**Visit note: gripper for teaching arms**

The customer builds small teaching arms and mobile robot bases, and supplies a large school-equipment distributor. That contract is reopened every year and returns are counted. They need a two-finger parallel gripper worked by one standard hobby servo. They stock the servo, so we deliver the gripper assembled but without it: 10,000 a year.

**What it must do**
- Take work up to 28 mm wide, and close far enough to hold a sheet of paper. Both jaws move together, so that the work stays centred.
- Hold 0.15 kg by friction, in any attitude.
- Press with 15 N on each jaw at the closed end of the travel, at full servo torque, now and then.
- Close fully within 0.5 s.
- Let pupils fix their own fingertips with M3 screws.

**What it must fit**
- Grip servo: case 40 x 20 x 36.5 mm, 45 g, travel 180 degrees, 0.36 N m at stall on 6 V, 315 degrees/s on 4.8 V. The shaft has 24 teeth, 5.76 mm over the tips, and takes an M2.6 or M3 screw.
- Wrist: a second servo of the same type rolls the whole gripper through 180 degrees, on an axis pointing at the work. Arms without a wrist servo bolt the gripper to a flat plate with M2.5 screws.

**Limits, without servos**
- 65 mm long towards the work, 75 mm wide, 35 mm high.
- 30 g.

**Use**
Indoor classrooms, with dust and rough hands. A busy arm makes about 15,000 grips a year and is looked after once, in the summer break. Nothing may drop off or get lost.

**Our side**
The usual small-products shop: turning, milling, sheet metal, printing, plastics moulding, a toolroom and an assembly bench. Suppliers cover castings, springs, bearings, fasteners, rubber, foam, extrusions and plating.

# The design

x points from the wrist to the fingertips, y runs along the jaws' travel, and z runs up the grip servo's shaft. Heights count from the top of the body's plate.

## How much grip, and where it hurts

**1. Three load cases.** Holding 0.15 kg with a friction of 0.5 and a factor of 2 takes 0.15 × 9.81 × 2 / (2 × 0.5) = 3 N per jaw. That is the daily load. The 15 N at the closed end is occasional. Links and pins must also survive a stalled servo at that end.

## Fitting a 36.5 mm servo into a 65 mm gripper

**2. The servo stands upright in a channel.** With its shaft pointing forward, the length would be 6.9 mm of wrist socket, 36.5 mm of case and 28.3 mm of finger, or 71.7 mm. Upright, the case takes only 20 mm, and the gripper is 57.7 mm long, or 58.2 with its spacer frame. The channel is 20.2 mm wide, and its walls take the reaction: 0.36 N m over 40 mm is 9 N. The price is that the servo hangs more than 20 mm below the jaws, so a level gripper can't reach flat work on a table. The customer must be asked whether mobile bases need that.

**3. The servo turns the crank directly.** The stroke takes 133 degrees, or 133 / 315 = 0.42 s. A 2:1 reduction would need 266 degrees, and the servo has 180.

## Two jaws from one shaft

**4. A crank and two links, not racks.** For 14 mm per jaw in 130 degrees, a pinion needs a 6.2 mm radius and gives 0.36 / (2 × 0.0062) = 29 N everywhere. My crank has 9.3 mm arms and 16.7 mm links. Before friction it gives 180 N mm / 10.2 mm = 17.6 N at its weakest, in mid-stroke, and 180 / 4.43 = 41 N when shut. The rack is stronger in the middle. But its teeth thrust the jaws sideways, and a wrong command could turn the servo 50 degrees too far and push them 5.4 mm further out, past the rail ends. The crank stops moving the jaws outward at dead centre, with their outer faces still about 1.5 mm inside the rail ends. The links pull on opposite sides, so equal jaw loads put little side force on the hub.

**5. Hooked links.** With the jaws shut, the straight line between a link's pivots passes 4.25 mm from the crank axis, inside the hub's 4.65 mm radius. Each link therefore bends round the hub and clears it by about 0.8 mm. At 42 N its narrow section, 5.0 x 2.8 mm and 3.7 mm off the pull line, sees 42 × 3.7 × 6 / (2.8 × 5.0²) + 42 / (2.8 × 5.0) = 16 MPa nominal. ABS yields at about 42.

**6. Pivots that can't be lost.** Small screws and clips work loose in a classroom. A snap head with a useful 0.35 mm catch would stretch a 3.1 mm hole by 23%, far beyond ABS. So the pins are moulded on and heat-staked. A 3.6 mm pin bears in a 3.8 mm counterbore. A 2.8 mm neck passes the 3.1 mm hole, and the head forms just above it, without clamping. The jaw's pin sees 42 N × 1.1 mm / 4.58 mm³ = 10 MPa.

## A guide only 11.3 mm long

**7. The jaws run on the front wall itself.** Two 3 mm steel rods ahead of the wall, with 2 mm of plastic round them, would add 7 mm and 7 g, and with the spacer frame make 65.2 mm, past the length limit. Instead, a tongue under each jaw runs in a groove in the plate, and a hook catches a lip at the wall's lower edge. Both lips are 1.5 mm high.

**8. Draft does useful work.** The pad's middle is 14.8 mm ahead of the wall, so gripping tries to cock the jaw. Tongue, tail, root and foot are closest, at 0.025 mm, where they bear in gripping. They fall away at 0.9 degrees or more, which leaves running play without letting the loaded jaw tip by all of it. The faces toe in by 0.75 degrees, so the tips meet first.

**9. Grease is part of the product.** I estimate that so short a guide locks at a friction of about 0.24, which dry ABS on ABS can pass. It gets 0.2 g of silicone grease with PTFE, renewed through the open groove.

## Holding work, and being held

**10. Foam pads, 27 x 18.6 x 3.5 mm.** Open, they stand 31.6 mm apart at the tips. Shut, each tip is driven 0.87 mm past touching, to take up play and pinch paper. Behind each pad are two M3 inserts, 12.4 mm apart, and two 2 mm peg holes for fingertips.

**11. The wrist shaft plugs into the rear wall.** Spline (3.1 mm), web (1.4) and screw head (2.4) lie in a row, and the head ends flush with the channel. The screw goes in through a 5.9 mm hole in the front wall. The pads' middle is 0.2 mm from the roll axis, so the main imbalance is the grip servo, its centre some 20 mm off: 0.045 kg × 9.81 × 20 mm = 0.009 N m, against 0.36. Four 2.9 mm ear holes, on 58.6 x 20.3 mm, take M2.5 screws instead. The boss stands 3.5 mm behind the ears, and would hold them off a flat plate. So a 4 mm spacer frame lies behind the ears, and the same screws clamp it. Until then, a ring on the frame grips the boss. The frame reaches 0.5 mm past the boss, where a wrist servo's case needs the room, so it is pulled off for a wrist servo.

**12. No wiring of our own.** Each servo brings its lead. The grip servo's leaves its case below the channel. The arm's software sets the end limits, as the servo can turn further than the jaws need.

## Making

ABS serves for all the mouldings. Acetal would slide better, but shrinks about 2% against 0.5%, which is hard on rails held to ±0.07 mm. At 10,000 a year I expect steel moulds to pay, but that has to be costed.

- **Body:** moulded; the core forms the channel. A rear slide forms the ears and wrist socket, a front slide the guide face and driver hole.
- **Crank disc, links and spacer frame:** straight-pull moulds. Both links are alike.
- **Jaws:** two moulds, as they are left- and right-handed. The right jaw's pin stands 1.7 mm ahead of the crank axis, the left one's as far behind.
- **Pads:** self-adhesive foam, cut on a steel-rule die.
- **Bought:** four M3 x 4 brass inserts, and grease.

## Assembly and service

1. Heat-set the inserts and stick on the pads.
2. Grease the body and the jaws' pockets; slide the jaws on from both ends.
3. Grease the pivot holes; put both links into the disc on the bench and stake their pins.
4. Lower the disc into the plate, drop the links over the jaw pins, and stake these with an anvil in the channel.
5. Turn through the full stroke by hand.
6. Push the spacer frame onto the boss.
7. For a wrist servo, the customer pulls the frame off and fits that servo first, as the grip servo covers its screw.

Staked joints don't come apart, so a broken jaw means a new gripper.

## Check against the brief

- **28 mm work:** met, 31.6 mm at the narrowest.
- **Paper:** to be tested. I estimate only about 1 N; setting the servo further gives more.
- **Centred jaws:** met by the linkage, with equal arms (9.3 mm) and links (16.7 mm), within its play. At stall the jaws may cock by about 2 degrees in mid-stroke and 3 when shut, mostly through bending and moulding tolerances. Toe-in offsets only 0.75 degrees, so parallel pads at stall aren't shown: stiffer jaws have to be worked out.
- **0.15 kg:** to be tested. It needs 3 N; I estimate 8 N at the weakest point, through greased guides.
- **15 N at the closed end:** force to be tested, strength missed. I estimate 18 N after friction, but peaks near 60 MPa at the jaw's inside corners. That yields the skin, so it is no load for regular use. Even 15 N gives 60 × 15 / 18 = 50 MPa, against 42. Before release, larger radii or thicker walls have to be worked out for these corners, until the peak at stall stays below yield. Paper-thin work won't reach it, which stays open: firmer pads or more travel must be found, or the customer asked whether such work needs 15 N. The model still has the overstressed corners.
- **0.5 s:** 0.42 s at no-load speed; to be tested with friction.
- **Size:** met, 58.2 x 65 x 30.4 mm with the spacer frame, against 65 x 75 x 35.
- **30 g:** met on a 25 g allowance; I estimate about 19.5 g with the spacer frame, to be weighed.
- **Servos, 180-degree roll, M3 fingertips:** met in the sizes: a 20.2 mm channel for the 20 mm case, 24 teeth on 5.76 mm, ears that turn 3.5 mm ahead of the boss's end, and M3 inserts. So is M2.5 bolting to a flat plate, with the spacer frame on: its 4 mm exceed the boss's 3.5. The push fit on the splines is to be tested.
- **15,000 grips between services, in dust and rough hands:** to be tested, as the greased groove is open; I plan to renew the grease yearly or at 20,000.
- **Nothing lost:** no loose fasteners; staked heads, pad adhesive and the spacer frame's grip on the boss to be tested. Pulled off for a wrist servo, the frame is loose and can get lost. It needs a holder on the arm or gripper, not in the model yet, unless the customer can do without it.
- **10,000 a year:** suits the moulds; not costed.

design.py (build123d, millimetres) builds the pieces and their assembly, and ends with product, the parts list, where each made piece names the folder of its shop programs. Its other words: bodies: what moves as one, the first standing still; joins: how the copies of a body hold; joints: a tree, each at 0 in the pose drawn; stops: copies that meet at the end of a range; loops: pins that close a linkage; order: each copy with the way it comes from, and how far; show: about six seconds of the product at work; stands: false if it is held, hung or bolted down; mounted: what a wall, door or bench holds; set: formed after fitting; hosted: borne by the machine named in part_of; part_of: the larger machine; carries: the load of its use; yearly: how many are made in a year; spec: the ratings, loads, sizes and flows of such a product; tools: tool points with their payload; tolerances: datums, sizes and fits that matter, by piece.

FILE: design.py
"""Little Grip a parallel gripper for a standard hobby servo, sold without the servo.

A crank disc pulls two jaws along the front wall of the body through two hooked links.
x runs from the wrist socket to the fingertips, y along the slide, z up the crank axis.
In the pieces, heights count from the top face of the body's plate.
"""
from math import acos, atan2, cos, degrees, hypot, radians, sin, sqrt, tan

from build123d import *


DRAFT = 0.5  # degrees, on walls and bores
FREE_DRAFT = 1  # degrees, where nothing fits
PLAY = 0.2  # of pivots and guides
LIFT = 0.1  # between faces that lie on each other
EDGE = 0.4  # radius of rounded edges
BLEND = 0.6  # radius of inside corners
LEAD_IN = 0.3
SEAM_WIDTH, SEAM_DEPTH = 0.25, 0.1  # of the lines and steps that the tools leave

# Servo faces: Hitec standard servo (HS-311, HS-422), case 20 wide, 24-tooth spline
SERVO_WIDTH = 20
SPLINE_TEETH = 24
SPLINE_MAJOR, SPLINE_MINOR = 5.76, 5.1  # the shaft's own: a socket has them at its mouth, and its draft makes a push fit, 0.05 tight at the floor
SHAFT_SCREW_HOLE = 3.2  # for a servo's M2.6 or M3 shaft screw
SCREW_HEAD, SCREW_HEAD_HEIGHT = 5.6, 2.4  # of the larger one, an ISO 7045 M3 pan head

# Body
WIDTH = 65
PLATE = 3
FRONT, REAR = 12.4, -12  # outer faces of the two walls
CHANNEL = SERVO_WIDTH + PLAY
FRONT_DEPTH, REAR_DEPTH = 13.8, 13.2
UPPER_LIP, LOWER_LIP = 1.4, 0.75  # the rails along the front wall, at their crests
LIP_HEIGHT, FLANK = 1.5, 12  # a rail thickens toward its root by this angle
RAIL_ROUND = 0.2  # at the lightly loaded corners of rails and jaws
TONGUE_ROUND, LIP_ROUND = 0.6, 0.4  # at the roots of tongue and upper lip, which carry the grip; the lip's crest follows the tongue
LIP_CHAMFER = 0.3  # on the upper lip's front edge, clear of the radius under a jaw's tail
GROOVE = 2
HAUNCH = 1.2  # radius that backs the groove, between plate and front wall
GROOVE_FLARE = 1.2  # length of the lead-in at each end
BAR_WIDTH, BAR_THICK = 6.4, 1.5
BAR_LEAN = 0.7  # degrees, of the rear face beside the land
BAR_LAND = 2.6
EAR_HOLE = 2.9  # clears M2.5
EAR_Y = (WIDTH - BAR_WIDTH) / 2
EAR_UPPER, EAR_LOWER = 3.3, -17
WRIST_Z = -6.7
WRIST_PAD, WRIST_PAD_THICK = 12, 1.1
WRIST_BOSS, WRIST_FACE = 10.2, -17
WRIST_SEAT, WRIST_SEAT_DEPTH = 8.2, 0.15
WRIST_SPLINE_DEPTH = 3.1
HEAD_SLOT, HEAD_SLOT_DEPTH = 6.4, 1.7
DRIVER_HOLE = SCREW_HEAD + 0.3  # passes the wrist screw, and goes on as the counterbore for its head
HEAD_SEAT = -CHANNEL / 2 - SCREW_HEAD_HEIGHT  # the head lies flush with the channel, clear of the grip servo
SPACER, SPACER_WALL = 4, 2.6  # depth and ribs of the frame behind the ears, which reaches past the wrist boss to a flat plate
END_SEAM_Z = -0.5
WALL_SEAM = [(21.2, END_SEAM_Z), (10.2, WRIST_Z)]  # (y, z): on both walls the seam drops to the wrist axis
PEDESTAL, PEDESTAL_HEIGHT, PEDESTAL_BACK, PEDESTAL_CORNER = 10.2, 2.1, -5.8, 2.3  # carries the crank's hub
HUB_HOLE = 8.2  # at the top

# Linkage
CRANK = 9.3
LINK = 16.7
PIN_OFFSET = 1.7  # the right jaw's pin stands this far ahead of the crank axis, the left one as far behind
# Of each jaw: the tips meet after 15.8, the play of guide and pivots takes 0.5, and the rest squeezes the pad.
# Links and jaws clear the hub for 0.8 more, so that the servo can be set to pinch harder or to follow the foam as it settles.
STROKE = 16.65
CRANK_ANGLE = 84  # of the right crank pin from +x, jaws open

# Pivots: a stout pin bears in a counterbore, and its neck stands just proud of the other piece.
# The stud on the neck is heat-staked down to that shoulder after fitting, so the head holds without clamping.
PIN_HOLE, NECK_HOLE, NECK_LENGTH = 3.8, 3.1, 0.9
PIN, NECK = PIN_HOLE - PLAY, NECK_HOLE - 1.5 * PLAY  # the neck runs free, so that the load stays near the root
GUSSET = 0.2  # at a pin's root
STUD = 2.4  # as moulded
PIN_HEAD, PIN_CROWN = 3.8, 3.3  # catches by 0.35 all round; staked, as ABS can't snap over so much

# Jaws: y counts outward from the pin
JAW_INNER, JAW_OUTER = -6.3, 5
JAW_TOP, JAW_BOTTOM = 2.5, -16.3
JAW_WALL = 2.5
# In gripping, tongue and tail bear near the guide's inner end, root and foot at its outer end. Each of them has GUIDE_GAP
# there and falls away by GUIDE_DRAFT: the guide has 0.2 of running play all along, yet a loaded jaw stands square within 0.3 degrees.
GUIDE_GAP, GUIDE_DRAFT = 0.025, 0.9
NOSE, NOSE_DRAFT = 2, 2.5  # length and degrees: the tongue tapers toward its inner end, so that a cocked jaw doesn't load that edge
NOSE_Y = JAW_INNER + NOSE
ROOT = FRONT + GUIDE_GAP
ROOT_RELIEF, ROOT_ROUND = 0.3, 0.7  # the root stands back from the upper lip, to make room for a radius under the tail, which bends there
FOOT_RELIEF, FOOT_RELIEF_HEIGHT = 0.6, 1.1  # makes room for the same radius where the foot leaves the root
TOE_IN = 0.75  # degrees: the tips meet first, and the pads come parallel as the grip cocks and bends the jaws
KNEE, TIP, TIP_WIDTH = 18, 40.7, 3.2
RAMP = 2.4  # over this length the pocket runs out at the tip
TAIL_END, TAIL_WIDTH, TAIL_CORNER = -5, 5.8, 1
INNER_SHOULDER, OUTER_SHOULDER, SHOULDER_RADIUS = (1.7, 5.8), (4, 6.8), 3.5
CATCH = LIP_HEIGHT - PLAY  # how far tongue and hook reach behind their lips
HOOK_TIP = CATCH - FRONT_DEPTH
HOOK_GAP = PLAY - GUIDE_GAP  # the lower lip keeps its running play between root and hook at the guide's outer end
HOOK_BACK = CHANNEL / 2 + PLAY  # clear of the servo's case
GUIDE_SPLIT, SHUT_OFF = -2.6, 3  # height and slope at which the two halves of the mould pass each other in the guide
GREASE_POCKET, GREASE_DEPTH, GREASE_LAND = 7, 0.4, 2  # in the root, facing the front wall
JAW_PIN_TOP = 6.4
SEAM = [(TAIL_END - 1, 0), (ROOT + 0.5, 0), (20, -4.8), (TIP + 1, -4.8)]  # (x, y) of the parting line
TAIL_SEAM_X = 9.9
JAW_MIDDLE = (JAW_TOP + JAW_BOTTOM) / 2
BOSS, BOSS_TOP = 7.7, -2.2
INSERT_X = (20.1, 32.5)
INSERT_THREAD, INSERT_HOLE, INSERT_LENGTH = 3, 4, 4  # M3 heat-set insert
PEG_HOLE, PEG_X, PEG_PITCH = 2, 36.7, 9.6

# Pads
PAD_LENGTH, PAD_HEIGHT, PAD_THICK, PAD_CORNER = 27, 18.6, 3.5, 0.5
PAD_START = TIP - PAD_LENGTH

# Links: the shank runs along x from the crank pin
LINK_Z = JAW_TOP + LIFT
LINK_THICK, SHANK = 2.8, 6
EYE = 6
WAIST_LEAN = 11  # the shank narrows on its inner side, where it wraps round the hub
HOOK_ANGLE = 28  # between the shank and the line of the pivots
HOOK_OUTER_LEAN, HOOK_OUTER_RADIUS = 8, 6.5
HOOK_INNER_LEAN, HOOK_INNER_RADIUS = 17, 4.8
LINK_SEAM = (6.1, 0.8)  # corner of the step round the crank pin
COLLAR, COLLAR_HEIGHT = 5, 0.2  # keeps the disc off the shank
CRANK_PIN_TOP = 10.2

# Crank disc: the right crank pin lies on its +x
DISC, DISC_THICK = 24.4, 2.6
DISC_Z = LINK_Z + LINK_THICK + COLLAR_HEIGHT + LIFT
DISC_TOP = DISC_Z + DISC_THICK
BORE, BORE_FLOOR = 6.35, 3.9
NOTCH, NOTCH_DEPTH = 3.4, 1
RELIEF, RELIEF_AT, RELIEF_ANGLE, RELIEF_DEPTH = 19, 15, -59, 1.2  # lets the jaw pins in under the disc
HUB, HUB_Z = 9.3, PEDESTAL_HEIGHT + LIFT
JOURNAL, JOURNAL_END = HUB_HOLE - PLAY, -PLATE
HUB_SPLINE_DEPTH = 3.2  # the servo's shaft bottoms in it, so that its screw can't clamp the plate

PLATE_Z = BAR_WIDTH / 2 - EAR_LOWER  # of the plate's top face above the floor
STANDING = (Align.CENTER, Align.CENTER, Align.MIN)


def lean(length, angle=DRAFT):
    return length * tan(radians(angle))


def polar(radius, angle):
    return radius * cos(radians(angle)), radius * sin(radians(angle))


def jaw_pin_y(crank_angle):
    """How far each jaw pin stands from the middle."""
    x, y = polar(CRANK, crank_angle)
    return y + sqrt(LINK**2 - (x - PIN_OFFSET) ** 2)


def crank_angle_at(pin_y):
    """The crank's angle that brings the jaw pins to pin_y, on the closing side of dead centre."""
    reach = hypot(PIN_OFFSET, pin_y)
    return degrees(atan2(pin_y, PIN_OFFSET) - acos((reach**2 + CRANK**2 - LINK**2) / (2 * reach * CRANK)))


def link_turn(crank_angle):
    """The direction of the right link's shank."""
    x, y = polar(CRANK, crank_angle)
    return degrees(atan2(jaw_pin_y(crank_angle) - y, PIN_OFFSET - x)) - HOOK_ANGLE


def corner(sketch, x, y):
    """The corner of a sketch that lies nearest to a point."""
    return sketch.vertices().sort_by_distance((x, y))[0]


def spline_socket(depth):
    """What a 24-tooth servo shaft needs cut from a piece that stands on z = 0, with its lead-in."""
    pitch = 360 / SPLINE_TEETH
    tooth = [(SPLINE_MINOR, -0.1), (SPLINE_MAJOR, -0.4), (SPLINE_MAJOR + 1, 0), (SPLINE_MAJOR, 0.4), (SPLINE_MINOR, 0.1)]
    with BuildPart() as socket:
        with BuildSketch():
            Circle(SPLINE_MAJOR / 2)
            with PolarLocations(0, SPLINE_TEETH, start_angle=pitch / 2):
                Polygon(*[polar(d / 2, share * pitch) for d, share in tooth], align=None, mode=Mode.SUBTRACT)
        extrude(amount=depth, taper=DRAFT)
        Cone(SPLINE_MINOR / 2 + LEAD_IN, SPLINE_MINOR / 2 - LEAD_IN, 2 * LEAD_IN, align=STANDING)
    return socket.part


def pivot_pin(length, height, staked):
    """A pin on z = 0 for a piece that is length thick: gusset, bearing, neck, and the head or the stud that it is staked from."""
    shoulder, neck_top = length - NECK_LENGTH - LIFT, length + 2 * LIFT
    with BuildPart() as head:
        with Locations((0, 0, neck_top)):
            Cone(PIN_HEAD / 2, PIN_CROWN / 2, height - neck_top, align=STANDING)
        with Locations((0, 0, height)):
            Box(PIN_HEAD, SEAM_WIDTH, 2 * SEAM_DEPTH, mode=Mode.SUBTRACT)
    with BuildPart() as pin:
        with BuildSketch(Plane.XZ):
            Polygon((0, -PLAY), (PIN / 2 + GUSSET + PLAY, -PLAY), (PIN / 2, GUSSET), (PIN / 2, shoulder), (NECK / 2, shoulder), (NECK / 2, neck_top), (0, neck_top), align=None)
        revolve(axis=Axis.Z)
        if staked:
            add(head.part)
        else:
            with BuildSketch(Plane.XY.offset(neck_top)) as stud:
                Circle(STUD / 2)
            extrude(amount=head.part.volume / stud.sketch.area)
    return pin.part


def pivot_hole(length):
    """What a pivot pin needs cut from a piece that stands on z = 0: lead-in, counterbore, and the hole for the neck."""
    floor = length - NECK_LENGTH
    with BuildPart() as hole:
        with BuildSketch(Plane.XZ):
            Polygon((0, 0), (PIN_HOLE / 2 + LEAD_IN, 0), (PIN_HOLE / 2, LEAD_IN), (PIN_HOLE / 2, floor), (NECK_HOLE / 2, floor), (NECK_HOLE / 2, length), (0, length), align=None)
        revolve(axis=Axis.Z)
    return hole.part


def bar_face(z):
    """x of the ears' front faces, which lean back from the rear wall above and below it."""
    return REAR - lean(max(z, -REAR_DEPTH - z, 0))


def upper_flank(z):
    """x of the face that a jaw's tongue pulls on."""
    return FRONT - UPPER_LIP - lean(-z, FLANK)


def lower_flank(z):
    """x of the face that a jaw's hook pulls on."""
    return FRONT - LOWER_LIP - lean(z + FRONT_DEPTH, FLANK)


def grip_face(x):
    """y of the face that a jaw's pad sticks on."""
    return JAW_INNER - lean(x - PAD_START, TOE_IN)


def upper_guide():
    """The room in a jaw for plate and upper lip: closest where the tongue's nose begins, with the root set back."""
    back, root = upper_flank(0) - GROOVE + PLAY + GUIDE_GAP, ROOT + ROOT_RELIEF
    flank = [(upper_flank(z) - GUIDE_GAP, z) for z in (GUIDE_GAP, -CATCH)]
    closest = Plane.XZ.offset(-NOSE_Y)
    with BuildSketch(closest) as section:
        Polygon((TAIL_END - 1, GUIDE_GAP), (TAIL_END - 1, GUIDE_SPLIT), (root, GUIDE_SPLIT), (root, GUIDE_GAP),
                *flank, (back, -CATCH), (back, GUIDE_GAP), align=None)
        for at, radius in ((flank[0], TONGUE_ROUND), (flank[1], RAIL_ROUND), ((root, GUIDE_GAP), ROOT_ROUND)):
            fillet(corner(section, *at), radius)
    with BuildPart() as nose:
        extrude(section.sketch, amount=NOSE + 1, dir=(0, -1, 0))
        draft(nose.faces().filter_by(Axis.Y, reverse=True), closest, -NOSE_DRAFT)
    with BuildPart() as room:
        extrude(section.sketch, amount=JAW_OUTER - NOSE_Y + 1, dir=(0, 1, 0))
        draft(room.faces().filter_by(Axis.Y, reverse=True), closest, GUIDE_DRAFT)
        draft(room.faces().sort_by(Axis.Z)[0], closest, SHUT_OFF)
        add(nose.part)
    return room.part


def lower_guide():
    """The room in a jaw for front wall and lower lip: closest at the jaw's outer end, with the hook set back and the root relieved above the foot."""
    foot, relief = -FRONT_DEPTH - GUIDE_GAP, ROOT + FOOT_RELIEF
    with BuildPart() as room:
        with BuildSketch(Plane.XZ):
            Polygon((TAIL_END - 1, -LIP_HEIGHT), (TAIL_END - 1, HOOK_TIP), *[(lower_flank(z) - HOOK_GAP, z) for z in (HOOK_TIP, foot)],
                    (relief, foot), (relief, foot + FOOT_RELIEF_HEIGHT), (ROOT, foot + FOOT_RELIEF_HEIGHT), (ROOT, -LIP_HEIGHT), align=None)
        extrude(amount=1 - JAW_INNER, both=True)
        draft(room.faces().filter_by(Axis.Y, reverse=True), Plane.XZ.offset(-JAW_OUTER), -GUIDE_DRAFT)
        fillet(room.edges().sort_by_distance((lower_flank(foot), 0, foot))[0], RAIL_ROUND)
        fillet(room.edges().sort_by_distance((relief, 0, foot))[0], ROOT_ROUND)
    return room.part


def make_body():
    inner, rebate = CHANNEL / 2, LIP_HEIGHT - FRONT_DEPTH
    groove_back = upper_flank(0) - GROOVE
    bar_back, ear_top, ear_bottom = REAR - BAR_THICK, EAR_UPPER + BAR_WIDTH, EAR_LOWER - BAR_WIDTH
    with BuildPart() as bars:
        with BuildSketch(Plane.YZ.offset(REAR)):
            with Locations(*[(y, (EAR_UPPER + EAR_LOWER) / 2) for y in (-EAR_Y, EAR_Y)]):
                SlotCenterToCenter(EAR_UPPER - EAR_LOWER, BAR_WIDTH, rotation=90)
        extrude(amount=-BAR_THICK)
        with BuildSketch(Plane.XZ):
            Polygon(*[(bar_face(z), z) for z in (ear_bottom, -REAR_DEPTH, 0, ear_top)], (bar_back, ear_top), (bar_back, -EDGE),
                    (bar_back + lean(-EDGE - ear_bottom, BAR_LEAN), ear_bottom), align=None)
        extrude(amount=WIDTH, both=True, mode=Mode.INTERSECT)
        # a flat land runs down each bar to its lower hole
        with BuildSketch(Plane.YZ.offset(bar_back)):
            with Locations((-EAR_Y, EAR_LOWER), (EAR_Y, EAR_LOWER)):
                Rectangle(BAR_LAND, -EAR_LOWER, align=(Align.CENTER, Align.MIN))
        extrude(amount=BAR_THICK / 2)

    with BuildPart() as body:
        # the channel that the grip servo stands in, with the rebate for the jaws' hooks
        with BuildSketch(Plane.XZ) as channel:
            Polygon((REAR, 0), (REAR, -REAR_DEPTH), (-inner - lean(REAR_DEPTH - PLATE), -REAR_DEPTH), (-inner, -PLATE), (inner, -PLATE),
                    (inner + lean(-rebate - PLATE), rebate), (lower_flank(rebate), rebate), (lower_flank(-FRONT_DEPTH), -FRONT_DEPTH),
                    (FRONT, -FRONT_DEPTH), (FRONT, 0), align=None)
            chamfer(corner(channel, FRONT, 0), LIP_CHAMFER)
            fillet(corner(channel, -inner, -PLATE), BLEND)
            fillet(corner(channel, inner, -PLATE), HAUNCH)
            fillet([corner(channel, lower_flank(z), z) for z in (rebate, -FRONT_DEPTH)], RAIL_ROUND)
        extrude(amount=WIDTH / 2, both=True)
        fillet(body.edges().filter_by(Axis.X).group_by(Axis.Z)[-1], EDGE)
        add(bars.part)
        # draft and seam on both ends
        with BuildSketch(Plane.YZ):
            end = [(WIDTH / 2 - lean(-LIP_HEIGHT - ear_bottom), ear_bottom), (WIDTH / 2, -LIP_HEIGHT), (WIDTH / 2, END_SEAM_Z),
                   (WIDTH / 2 - SEAM_DEPTH, END_SEAM_Z), (WIDTH / 2 - SEAM_DEPTH, ear_top)]
            Polygon(*end, *[(-y, z) for y, z in reversed(end)], align=None)
        extrude(amount=WIDTH, both=True, mode=Mode.INTERSECT)

        # groove for the jaws' tongues, flared where they enter
        with BuildSketch(Plane.XZ) as groove:
            flank = [(upper_flank(z), z) for z in (-LIP_HEIGHT, 0)]
            Polygon((groove_back, 1), (groove_back, -LIP_HEIGHT), *flank, (FRONT, 0), (FRONT, 1), align=None)
            for at, radius in (((groove_back, -LIP_HEIGHT), RAIL_ROUND), (flank[0], LIP_ROUND), (flank[1], TONGUE_ROUND)):
                fillet(corner(groove, *at), radius)
        extrude(amount=WIDTH, both=True, mode=Mode.SUBTRACT)
        with BuildSketch(Plane.XY):
            Polygon((groove_back, WIDTH / 2 - GROOVE_FLARE), (groove_back, WIDTH / 2), (groove_back - LEAD_IN, WIDTH / 2), align=None)
            mirror(about=Plane.XZ)
        extrude(amount=LIP_HEIGHT, dir=(0, 0, -1), mode=Mode.SUBTRACT)

        # the crank's bearing stands on a pedestal, round in front where the jaws close on it
        with BuildSketch(Plane.XY) as pedestal:
            Rectangle(-PEDESTAL_BACK, PEDESTAL, align=(Align.MAX, Align.CENTER))
            fillet(pedestal.vertices().group_by(Axis.X)[0], PEDESTAL_CORNER)
            Circle(PEDESTAL / 2)
        extrude(amount=PEDESTAL_HEIGHT, taper=FREE_DRAFT)
        fillet(body.edges(Select.LAST).group_by(Axis.Z)[0], EDGE)
        with BuildSketch(Plane.XZ):
            Polygon((0, -PLATE), (HUB_HOLE / 2 - lean(PEDESTAL_HEIGHT + PLATE - LEAD_IN), -PLATE), (HUB_HOLE / 2, PEDESTAL_HEIGHT - LEAD_IN),
                    (HUB_HOLE / 2 + LEAD_IN, PEDESTAL_HEIGHT), (0, PEDESTAL_HEIGHT), align=None)
        revolve(axis=Axis.Z, mode=Mode.SUBTRACT)

        # wrist socket: pad, boss, seat, spline and the slot for the screw's head
        with BuildSketch(Plane.YZ.offset(REAR)):
            Rectangle(WRIST_PAD, REAR_DEPTH, align=(Align.CENTER, Align.MAX))
        extrude(amount=-WRIST_PAD_THICK)
        socket = Plane((WRIST_FACE, 0, WRIST_Z), x_dir=(0, 1, 0), z_dir=(1, 0, 0))
        with Locations(socket):
            Cone(WRIST_BOSS / 2 - lean(REAR - WRIST_FACE, FREE_DRAFT), WRIST_BOSS / 2, REAR - WRIST_FACE, align=STANDING)
        fillet(body.edges().filter_by(GeomType.CIRCLE).sort_by(Axis.X)[0], EDGE)
        with BuildSketch(socket):
            Circle(WRIST_SEAT / 2)
        extrude(amount=WRIST_SEAT_DEPTH, mode=Mode.SUBTRACT)
        with Locations(socket):
            add(spline_socket(WRIST_SPLINE_DEPTH), mode=Mode.SUBTRACT)
        with BuildSketch(Plane.XY.offset(-PLATE)):
            with Locations((-inner, 0)):
                Rectangle(2 * HEAD_SLOT_DEPTH, HEAD_SLOT)
        extrude(amount=PLATE - REAR_DEPTH, taper=-DRAFT, mode=Mode.SUBTRACT)
        with BuildSketch(socket):
            Circle(SHAFT_SCREW_HOLE / 2)
        extrude(amount=-WRIST_FACE, mode=Mode.SUBTRACT)

        # screw and screwdriver come through the front wall, and the head sinks into the rear one
        with BuildSketch(socket.offset(HEAD_SEAT - WRIST_FACE)):
            Circle(DRIVER_HOLE / 2)
        extrude(amount=FRONT - HEAD_SEAT, mode=Mode.SUBTRACT)

        # the seam across front wall, rear wall and wrist pad
        for x, way, line in ((FRONT, -1, [*WALL_SEAM, (0, WRIST_Z)]), (REAR, 1, [(WIDTH / 2 - BAR_WIDTH, END_SEAM_Z), *WALL_SEAM, (WRIST_PAD / 2, WRIST_Z)]),
                             (REAR - WRIST_PAD_THICK, 1, [(WRIST_PAD / 2, WRIST_Z), (WRIST_BOSS / 2, WRIST_Z)])):
            with BuildSketch(Plane.YZ.offset(x)):
                Polygon(*line, *[(y, z - SEAM_WIDTH) for y, z in reversed(line)], align=None)
                mirror(about=Plane.YZ)
            extrude(amount=SEAM_DEPTH, dir=(way, 0, 0), mode=Mode.SUBTRACT)

        with BuildSketch(Plane.YZ.offset(REAR)):
            with Locations(*[(y, z) for y in (-EAR_Y, EAR_Y) for z in (EAR_UPPER, EAR_LOWER)]):
                Circle(EAR_HOLE / 2)
        extrude(amount=-BAR_THICK, mode=Mode.SUBTRACT)
    return body.part


def jaw(pin_x, left, staked):
    """The jaws are mirror images but for the place of the pin on the tail."""
    inner, outer, tail = JAW_INNER, JAW_OUTER, TAIL_WIDTH / 2
    floor, reach = inner + JAW_WALL, outer - inner
    # top and bottom step at the seam, and fall away from it by the draft
    with BuildPart() as ridged:
        for x, y in SEAM:
            with BuildSketch(Plane.YZ.offset(x)):
                top = [(y + reach, lean(reach)), (y, 0), (y, SEAM_DEPTH), (y - reach, SEAM_DEPTH + lean(reach))]
                Polygon(*[(at, JAW_TOP - fall) for at, fall in top], *[(at, JAW_BOTTOM + fall) for at, fall in reversed(top)], align=None)
        loft(ruled=True)

    # the pocket is open to the outer side and runs out at the tip
    pocket_floor = Plane((0, floor, JAW_MIDDLE), x_dir=(1, 0, 0), z_dir=(0, 1, 0))
    with BuildPart() as pocket:
        with BuildSketch(pocket_floor):
            with Locations((ROOT + JAW_WALL, 0)):
                RectangleRounded(TIP, JAW_TOP - JAW_BOTTOM - 2 * JAW_WALL - 2 * lean(reach), BLEND, align=(Align.MIN, Align.CENTER))
        extrude(amount=reach, taper=-DRAFT)
        fillet(pocket.edges().group_by(Axis.Y)[0], EDGE)
        with BuildSketch(Plane.XY):
            Polygon((TIP - RAMP, floor), (TIP, inner), (2 * TIP, inner), (2 * TIP, reach), (TIP, reach), (TIP, grip_face(TIP) + TIP_WIDTH + EDGE), align=None)
        extrude(amount=TIP, both=True, mode=Mode.SUBTRACT)

    with BuildPart() as finger:
        with BuildSketch(Plane.XY.offset(JAW_BOTTOM - LIFT / 2)) as plan:
            Polygon((TAIL_END, -tail), (INNER_SHOULDER[0], -tail), (INNER_SHOULDER[1], inner), (PAD_START, inner), (TIP, grip_face(TIP)),
                    (TIP, grip_face(TIP) + TIP_WIDTH), (KNEE, outer), (OUTER_SHOULDER[1], outer), (OUTER_SHOULDER[0], tail), (TAIL_END, tail), align=None)
            fillet(plan.vertices().filter_by_position(Axis.X, 0, FRONT), SHOULDER_RADIUS)
            fillet(plan.vertices().group_by(Axis.X)[0], TAIL_CORNER)
        extrude(amount=JAW_TOP - JAW_BOTTOM + LIFT)
        rims = finger.edges().group_by(Axis.Z)
        fillet(rims[0] + rims[-1], EDGE)
        add(ridged.part, mode=Mode.INTERSECT)

        # the guide: the tail lies on the plate, a tongue runs in its groove, and a hook holds the lower lip
        add([upper_guide(), lower_guide()], mode=Mode.SUBTRACT)
        with BuildSketch(Plane.XZ):
            with Locations((HOOK_BACK, JAW_BOTTOM - 1)):
                Rectangle(TIP, JAW_MIDDLE - JAW_BOTTOM, align=(Align.MAX, Align.MIN))
        extrude(amount=reach, both=True, taper=-DRAFT, mode=Mode.SUBTRACT)
        with BuildSketch(Plane.XZ.offset(GREASE_LAND - outer)):
            with Locations((ROOT, (GUIDE_SPLIT - FRONT_DEPTH) / 2)):
                Rectangle(2 * GREASE_DEPTH, GREASE_POCKET)
        extrude(amount=reach, taper=-DRAFT, mode=Mode.SUBTRACT)
        # a seam crosses the tail above the tongue
        with Locations((TAIL_SEAM_X, 0, JAW_TOP)):
            Box(SEAM_WIDTH, 2 * reach, 4 * SEAM_DEPTH, mode=Mode.SUBTRACT)

        add(pocket.part, mode=Mode.SUBTRACT)

        # bosses for the inserts and two peg holes, which take finger extensions
        with Locations(pocket_floor):
            with Locations(*[(x, 0) for x in INSERT_X]):
                Cone(BOSS / 2, BOSS / 2 - lean(BOSS_TOP - floor, FREE_DRAFT), BOSS_TOP - floor, align=STANDING)
        fillet(finger.edges(Select.LAST).filter_by(GeomType.CIRCLE).group_by(Axis.Y)[0], EDGE)
        with Locations(pocket_floor.offset(BOSS_TOP - floor)):
            with Locations(*[(x, 0) for x in INSERT_X]):
                CounterSinkHole(INSERT_HOLE / 2, INSERT_HOLE / 2 + LEAD_IN, counter_sink_angle=90)
        with Locations(pocket_floor):
            with Locations((PEG_X, -PEG_PITCH / 2), (PEG_X, PEG_PITCH / 2)):
                Hole(PEG_HOLE / 2)

        # the link's pin
        with Locations((pin_x, 0, JAW_TOP)):
            add(pivot_pin(LINK_THICK, JAW_PIN_TOP - JAW_TOP, staked))
        if left:
            mirror(about=Plane.XZ, mode=Mode.REPLACE)
    return finger.part


def make_right_jaw(staked=True):
    return jaw(PIN_OFFSET, left=False, staked=staked)


def make_left_jaw(staked=True):
    return jaw(-PIN_OFFSET, left=True, staked=staked)


def make_link(staked=True):
    eye, half = Vector(polar(LINK, HOOK_ANGLE)), SHANK / 2
    eye_outer = eye + Vector(polar(EYE / 2, -HOOK_OUTER_LEAN))
    eye_inner = eye - Vector(polar(EYE / 2, -HOOK_INNER_LEAN))
    outer_corner = (eye_outer.X - lean(eye_outer.Y + half, HOOK_OUTER_LEAN), -half)
    waist = Vector(polar(half, 90 - WAIST_LEAN))
    inner_corner = Axis(waist, Vector(polar(1, -WAIST_LEAN))).intersect(Axis(eye_inner, Vector(polar(1, 90 - HOOK_INNER_LEAN))))
    seat = LINK_THICK + COLLAR_HEIGHT
    with BuildPart() as link:
        with BuildSketch():
            with BuildLine():
                FilletPolyline((0, -half), outer_corner, eye_outer, radius=HOOK_OUTER_RADIUS)
                ThreePointArc(eye_outer, eye + Vector(0, EYE / 2), eye_inner)
                FilletPolyline(eye_inner, inner_corner, waist, radius=HOOK_INNER_RADIUS)
                ThreePointArc(waist, (-half, 0), (0, -half))
            make_face()
        extrude(amount=LINK_THICK, dir=(0, 0, 1))
        rims = link.edges().group_by(Axis.Z)
        fillet(rims[0] + rims[-1], EDGE)
        with Locations(eye):
            add(pivot_hole(LINK_THICK), mode=Mode.SUBTRACT)
        with Locations((*LINK_SEAM, LINK_THICK - SEAM_DEPTH)):
            Box(LINK, SHANK, SEAM_DEPTH, align=(Align.MAX, Align.MAX, Align.MIN), mode=Mode.SUBTRACT)
        with Locations((0, 0, LINK_THICK - EDGE)):
            Cylinder(COLLAR / 2, COLLAR_HEIGHT + EDGE, align=STANDING)
        with Locations((0, 0, seat)):
            add(pivot_pin(DISC_THICK, CRANK_PIN_TOP - LINK_Z - seat, staked))
    return link.part


def make_crank_disc():
    tip = JOURNAL / 2 - lean(HUB_Z - JOURNAL_END - LEAD_IN)
    with BuildPart() as disc:
        # disc, hub, journal, the bore for the servo's screw and the web that it seats on
        with BuildSketch(Plane.XZ) as section:
            Polygon((SHAFT_SCREW_HOLE / 2 + lean(BORE_FLOOR - JOURNAL_END, FREE_DRAFT), JOURNAL_END), (tip - LEAD_IN, JOURNAL_END), (tip, JOURNAL_END + LEAD_IN), (JOURNAL / 2, HUB_Z),
                    (HUB / 2, HUB_Z), (HUB / 2 + lean(DISC_Z - HUB_Z, FREE_DRAFT), DISC_Z), (DISC / 2, DISC_Z), (DISC / 2, DISC_TOP), (BORE / 2, DISC_TOP),
                    (BORE / 2 - lean(DISC_TOP - BORE_FLOOR), BORE_FLOOR), (SHAFT_SCREW_HOLE / 2, BORE_FLOOR), align=None)
            chamfer(section.vertices().group_by(Axis.X)[-1].sort_by(Axis.Y)[-1], EDGE / 2)
            fillet(corner(section, HUB / 2, DISC_Z), BLEND)
            fillet(corner(section, BORE / 2, BORE_FLOOR), EDGE / 2)
        revolve(axis=Axis.Z)

        with Locations((0, 0, JOURNAL_END)):
            add(spline_socket(HUB_SPLINE_DEPTH), mode=Mode.SUBTRACT)

        with BuildSketch(Plane.XY.offset(DISC_Z)):
            with PolarLocations(RELIEF_AT, 2, start_angle=RELIEF_ANGLE):
                Circle(RELIEF / 2)
        extrude(amount=RELIEF_DEPTH, mode=Mode.SUBTRACT)
        with Locations((-CRANK, 0, DISC_Z), (CRANK, 0, DISC_Z)):
            add(pivot_hole(DISC_THICK), mode=Mode.SUBTRACT)
        # index notch
        with Locations((0, NOTCH_DEPTH - (DISC + NOTCH) / 2, DISC_TOP)):
            Hole(NOTCH / 2)
    return disc.part


def make_pad():
    with BuildPart() as pad:
        with BuildSketch():
            RectangleRounded(PAD_LENGTH, PAD_HEIGHT, PAD_CORNER)
        extrude(amount=PAD_THICK)
    return pad.part


def make_spacer():
    """The frame between the ears and a flat plate. Its ring grips the wrist boss."""
    back = REAR - BAR_THICK - SPACER
    holes = [(y, z) for y in (-EAR_Y, EAR_Y) for z in (EAR_UPPER, EAR_LOWER)]
    with BuildPart() as spacer:
        with BuildSketch(Plane.YZ.offset(back)):
            with Locations(*holes):
                Circle(BAR_WIDTH / 2)
            with Locations((-EAR_Y, EAR_LOWER), (EAR_Y, EAR_LOWER)):
                Rectangle(SPACER_WALL, EAR_UPPER - EAR_LOWER, align=(Align.CENTER, Align.MIN))
            with Locations((0, WRIST_Z)):
                Rectangle(2 * EAR_Y, SPACER_WALL)
                Circle(WRIST_BOSS / 2 + SPACER_WALL)
            with Locations(*holes):
                Circle(EAR_HOLE / 2, mode=Mode.SUBTRACT)
        extrude(amount=SPACER)
        # the ring has the boss's own taper
        with Locations(Plane((back, 0, WRIST_Z), x_dir=(0, 1, 0), z_dir=(1, 0, 0))):
            Cone(WRIST_BOSS / 2 - lean(REAR - back, FREE_DRAFT), WRIST_BOSS / 2, REAR - back, align=STANDING, mode=Mode.SUBTRACT)
    return spacer.part


def make_insert():
    with BuildPart() as insert:
        Cylinder(INSERT_HOLE / 2, INSERT_LENGTH, align=(Align.CENTER, Align.CENTER, Align.MAX))
        Hole(INSERT_THREAD / 2)
    return insert.part


JAW_Y = jaw_pin_y(CRANK_ANGLE)
CRANK_X, CRANK_Y = polar(CRANK, CRANK_ANGLE)
LINK_TURN = link_turn(CRANK_ANGLE)
DEAD_CENTRE = degrees(acos(PIN_OFFSET / (CRANK + LINK)))
OPEN, SHUT = CRANK_ANGLE - DEAD_CENTRE, CRANK_ANGLE - crank_angle_at(JAW_Y - STROKE)
PIN_RANGE = [turn + link_turn(CRANK_ANGLE - turn) - LINK_TURN for turn in (OPEN, SHUT)]
PAD_X, PAD_Z = TIP - PAD_LENGTH / 2, PLATE_Z + JAW_MIDDLE
PAD_Y = JAW_Y + grip_face(PAD_X)
PADS_MEET = CRANK_ANGLE - crank_angle_at(PAD_THICK - grip_face(TIP))

if __name__ == "__main__":
    link, pad, insert = make_link(), make_pad(), make_insert()
    assembly = Compound(children=[
        Location((0, 0, PLATE_Z)) * make_body(),  # Body-1
        Location((0, 0, PLATE_Z), (0, 0, CRANK_ANGLE)) * make_crank_disc(),  # Crank disc-1
        Location((-CRANK_X, -CRANK_Y, PLATE_Z + LINK_Z), (0, 0, LINK_TURN + 180)) * link,  # Link-1
        Location((CRANK_X, CRANK_Y, PLATE_Z + LINK_Z), (0, 0, LINK_TURN)) * link,  # Link-2
        Location((0, -JAW_Y, PLATE_Z)) * make_left_jaw(),  # Left jaw-1
        Location((0, JAW_Y, PLATE_Z)) * make_right_jaw(),  # Right jaw-1
        *[Location((PAD_X, side * PAD_Y, PAD_Z), (side * 90, -TOE_IN, 0)) * pad for side in (-1, 1)],  # Jaw pad
        *[Location((x, side * (JAW_Y + BOSS_TOP), PAD_Z), (-side * 90, 0, 0)) * insert for side in (-1, 1) for x in INSERT_X],  # Insert
        Location((0, 0, PLATE_Z)) * make_spacer(),  # Spacer-1
    ])

BLACK_ABS = {"material": "ABS", "finish": "#262626 plastic"}
UP = [0, 0, 1]
SERVO_TORQUE = 0.36  # N m at stall, 6 V
# N on each jaw at the end of the stroke, where stall gives 41 before friction and 18 through the greased guides.
# At mid-stroke, where the crank is weakest, these are 17.6 and 8; the payload needs 3.
GRIP_FORCE = 15
PAYLOAD = 0.15
GREASE = "silicone grease with PTFE, NLGI 2, safe on ABS"
RAIL_BAND, SPLINE_BAND = 0.07, 0.04  # plus or minus: at the limits the guides keep 0.06 of play, and the splines still grip at the floor

product = {
    "name": "Little Grip parallel robot gripper",
    "yearly": 10000,
    # The arm brings both servos, with their leads and shaft screws: one stands in the channel and turns the crank,
    # the other plugs into the rear socket and rolls the whole gripper through 180 degrees about x.
    "part_of": "robot arm",
    "stands": False,
    "mounted": ["Body-1"],
    "pieces": {
        "Body": {"folder": "body", **BLACK_ABS},
        "Crank disc": {"folder": "crank_disc", **BLACK_ABS},
        "Link": {"folder": "link", **BLACK_ABS, "set": True},
        "Left jaw": {"folder": "left_jaw", **BLACK_ABS, "set": True},
        "Right jaw": {"folder": "right_jaw", **BLACK_ABS, "set": True},
        "Jaw pad": {"folder": "jaw_pad", "material": "foam", "finish": "#b9b39c foam"},
        "Insert": {"bought": "INSERT M3x4", "finish": "brass"},
        "Spacer": {"folder": "spacer", **BLACK_ABS},
    },
    "bodies": {
        "body": ["Body-1", "Spacer-1"],
        "crank": ["Crank disc-1"],
        "left link": ["Link-1"],
        "right link": ["Link-2"],
        "left jaw": ["Left jaw-1", "Jaw pad-1", "Insert-1", "Insert-2"],
        "right jaw": ["Right jaw-1", "Jaw pad-2", "Insert-3", "Insert-4"],
    },
    "joins": [
        ["Jaw pad-1", "Left jaw-1", "glue"], ["Jaw pad-2", "Right jaw-1", "glue"],  # by their self-adhesive backs
        # the inserts are knurled and set hot, not pressed cold
        ["Insert-1", "Left jaw-1", "press"], ["Insert-2", "Left jaw-1", "press"],
        ["Insert-3", "Right jaw-1", "press"], ["Insert-4", "Right jaw-1", "press"],
        ["Spacer-1", "Body-1", "press"],  # by hand onto the wrist boss; it comes off for a wrist servo
    ],
    "joints": [
        {"name": "grip", "type": "hinge", "on": "body", "moves": "crank", "at": [0, 0, PLATE_Z], "axis": [0, 0, -1], "range": [OPEN, SHUT], "hosted": True},
        {"name": "left crank pin", "type": "hinge", "on": "crank", "moves": "left link", "at": [-CRANK_X, -CRANK_Y, PLATE_Z + DISC_Z], "axis": UP, "range": PIN_RANGE},
        {"name": "right crank pin", "type": "hinge", "on": "crank", "moves": "right link", "at": [CRANK_X, CRANK_Y, PLATE_Z + DISC_Z], "axis": UP, "range": PIN_RANGE},
        {"name": "left slide", "type": "slide", "on": "body", "moves": "left jaw", "at": [FRONT, -JAW_Y, PAD_Z], "axis": [0, 1, 0], "range": [0, STROKE]},
        {"name": "right slide", "type": "slide", "on": "body", "moves": "right jaw", "at": [FRONT, JAW_Y, PAD_Z], "axis": [0, -1, 0], "range": [0, STROKE]},
    ],
    "loops": [
        {"between": ["left link", "left jaw"], "at": [-PIN_OFFSET, -JAW_Y, PLATE_Z + LINK_Z + LINK_THICK / 2], "axis": UP},
        {"between": ["right link", "right jaw"], "at": [PIN_OFFSET, JAW_Y, PLATE_Z + LINK_Z + LINK_THICK / 2], "axis": UP},
    ],
    "stops": [{"joint": "grip", "at": SHUT, "between": ["Jaw pad-1", "Jaw pad-2"]}],
    "tools": [{"on": "Jaw pad-1", "at": [PAD_X, PAD_THICK - PAD_Y, PAD_Z], "payload_kg": PAYLOAD}],
    "carries": [{"on": ["Left jaw-1", "Right jaw-1"], "newtons": 10 * PAYLOAD}],
    "order": [
        {"put": ["Body-1"], "grease": "0.1 g in groove, rebate and hub bore"},
        {"group": "left finger", "steps": [
            {"put": ["Left jaw-1"]},
            {"put": ["Insert-1", "Insert-2"], "from": [0, -1, 0], "travel": 15},
            {"put": ["Jaw pad-1"], "from": [0, 1, 0], "travel": 10}]},
        {"put": ["@left finger"], "from": [0, -1, 0], "travel": 25, "grease": "0.03 g fills the pocket in the root"},
        {"group": "right finger", "steps": [
            {"put": ["Right jaw-1"]},
            {"put": ["Insert-3", "Insert-4"], "from": [0, 1, 0], "travel": 15},
            {"put": ["Jaw pad-2"], "from": [0, -1, 0], "travel": 10}]},
        {"put": ["@right finger"], "from": [0, 1, 0], "travel": 25, "grease": "0.03 g fills the pocket in the root"},
        # The crank pins are staked on the bench. The links' eyes then drop over the jaws' pins, which are staked with an anvil in the channel.
        {"group": "crank and links", "steps": [
            {"put": ["Crank disc-1"], "grease": "a film in both counterbores"},
            {"put": ["Link-1", "Link-2"], "from": [0, 0, -1], "travel": 15}]},
        {"put": ["@crank and links"], "from": UP, "travel": 20, "grease": "a film in the counterbores of both eyes"},
        {"put": ["Spacer-1"], "from": [-1, 0, 0], "travel": 10},
    ],
    "show": [
        {"move": {"grip": PADS_MEET}, "seconds": 1.8},
        {"move": {"grip": SHUT}, "seconds": 0.4},
        {"move": {"grip": 0}, "seconds": 1.6},
        {"move": {"grip": 70}, "seconds": 1.1},
        {"move": {"grip": 0}, "seconds": 1.1},
    ],
    "tolerances": {
        "Body": {"datums": [[FRONT, EAR_Y, WRIST_Z], [0, EAR_Y, 0]],
                 "features": [{"at": [upper_flank(-LIP_HEIGHT / 2), 0, -LIP_HEIGHT / 2], "place": RAIL_BAND},
                              {"at": [lower_flank(LIP_HEIGHT / 2 - FRONT_DEPTH), 0, LIP_HEIGHT / 2 - FRONT_DEPTH], "place": RAIL_BAND},
                              {"at": [FRONT - LOWER_LIP / 2, 0, -FRONT_DEPTH], "place": RAIL_BAND},
                              {"at": [WRIST_FACE + WRIST_SPLINE_DEPTH / 2, 0, WRIST_Z], "d": SPLINE_MAJOR, "size": [-SPLINE_BAND, SPLINE_BAND]}]},
        "Crank disc": {"datums": [[HUB / 2 - PLAY, 0, HUB_Z], [JOURNAL / 2 - lean(HUB_Z), 0, 0]],
                       "features": [{"at": [0, 0, JOURNAL_END + HUB_SPLINE_DEPTH / 2], "d": SPLINE_MAJOR, "size": [-SPLINE_BAND, SPLINE_BAND]}]},
        **{name: {"datums": [[ROOT, side * (JAW_OUTER - 1), JAW_MIDDLE], [FRONT - UPPER_LIP / 2, side * (NOSE_Y + 1), GUIDE_GAP]],
                  "features": [{"at": [upper_flank(-CATCH / 2) - GUIDE_GAP, side * (NOSE_Y + 1), -CATCH / 2], "place": RAIL_BAND},
                               {"at": [lower_flank(HOOK_TIP - CATCH / 2) - HOOK_GAP, side * (JAW_OUTER - 1), HOOK_TIP - CATCH / 2], "place": RAIL_BAND},
                               {"at": [FRONT - LOWER_LIP / 2, side * (JAW_OUTER - 1), -FRONT_DEPTH - GUIDE_GAP], "place": RAIL_BAND}]}
           for name, side in (("Left jaw", -1), ("Right jaw", 1))},
    },
    "spec": {
        "size": [58, 65, 30],
        "grams": 25,
        "lubricant": {"grease": GREASE, "grams": 0.2, "friction": 0.1, "renew": "through the open groove, yearly or every 20,000 grips"},
        "work": [{"drive": "grip", "by": "motor", "out": slide, "travel": STROKE, "newtons": GRIP_FORCE, "rated": 1000 * SERVO_TORQUE} for slide in ("left slide", "right slide")],
        "loads": [
            {"joint": "grip", "newton_metres": SERVO_TORQUE},
            {"on": "Left jaw-1", "newtons": GRIP_FORCE, "way": [0, -1, 0], "at": [PAD_X, -PAD_Y, PAD_Z]},
            {"on": "Right jaw-1", "newtons": GRIP_FORCE, "way": [0, 1, 0], "at": [PAD_X, PAD_Y, PAD_Z]},
        ],
    },
}
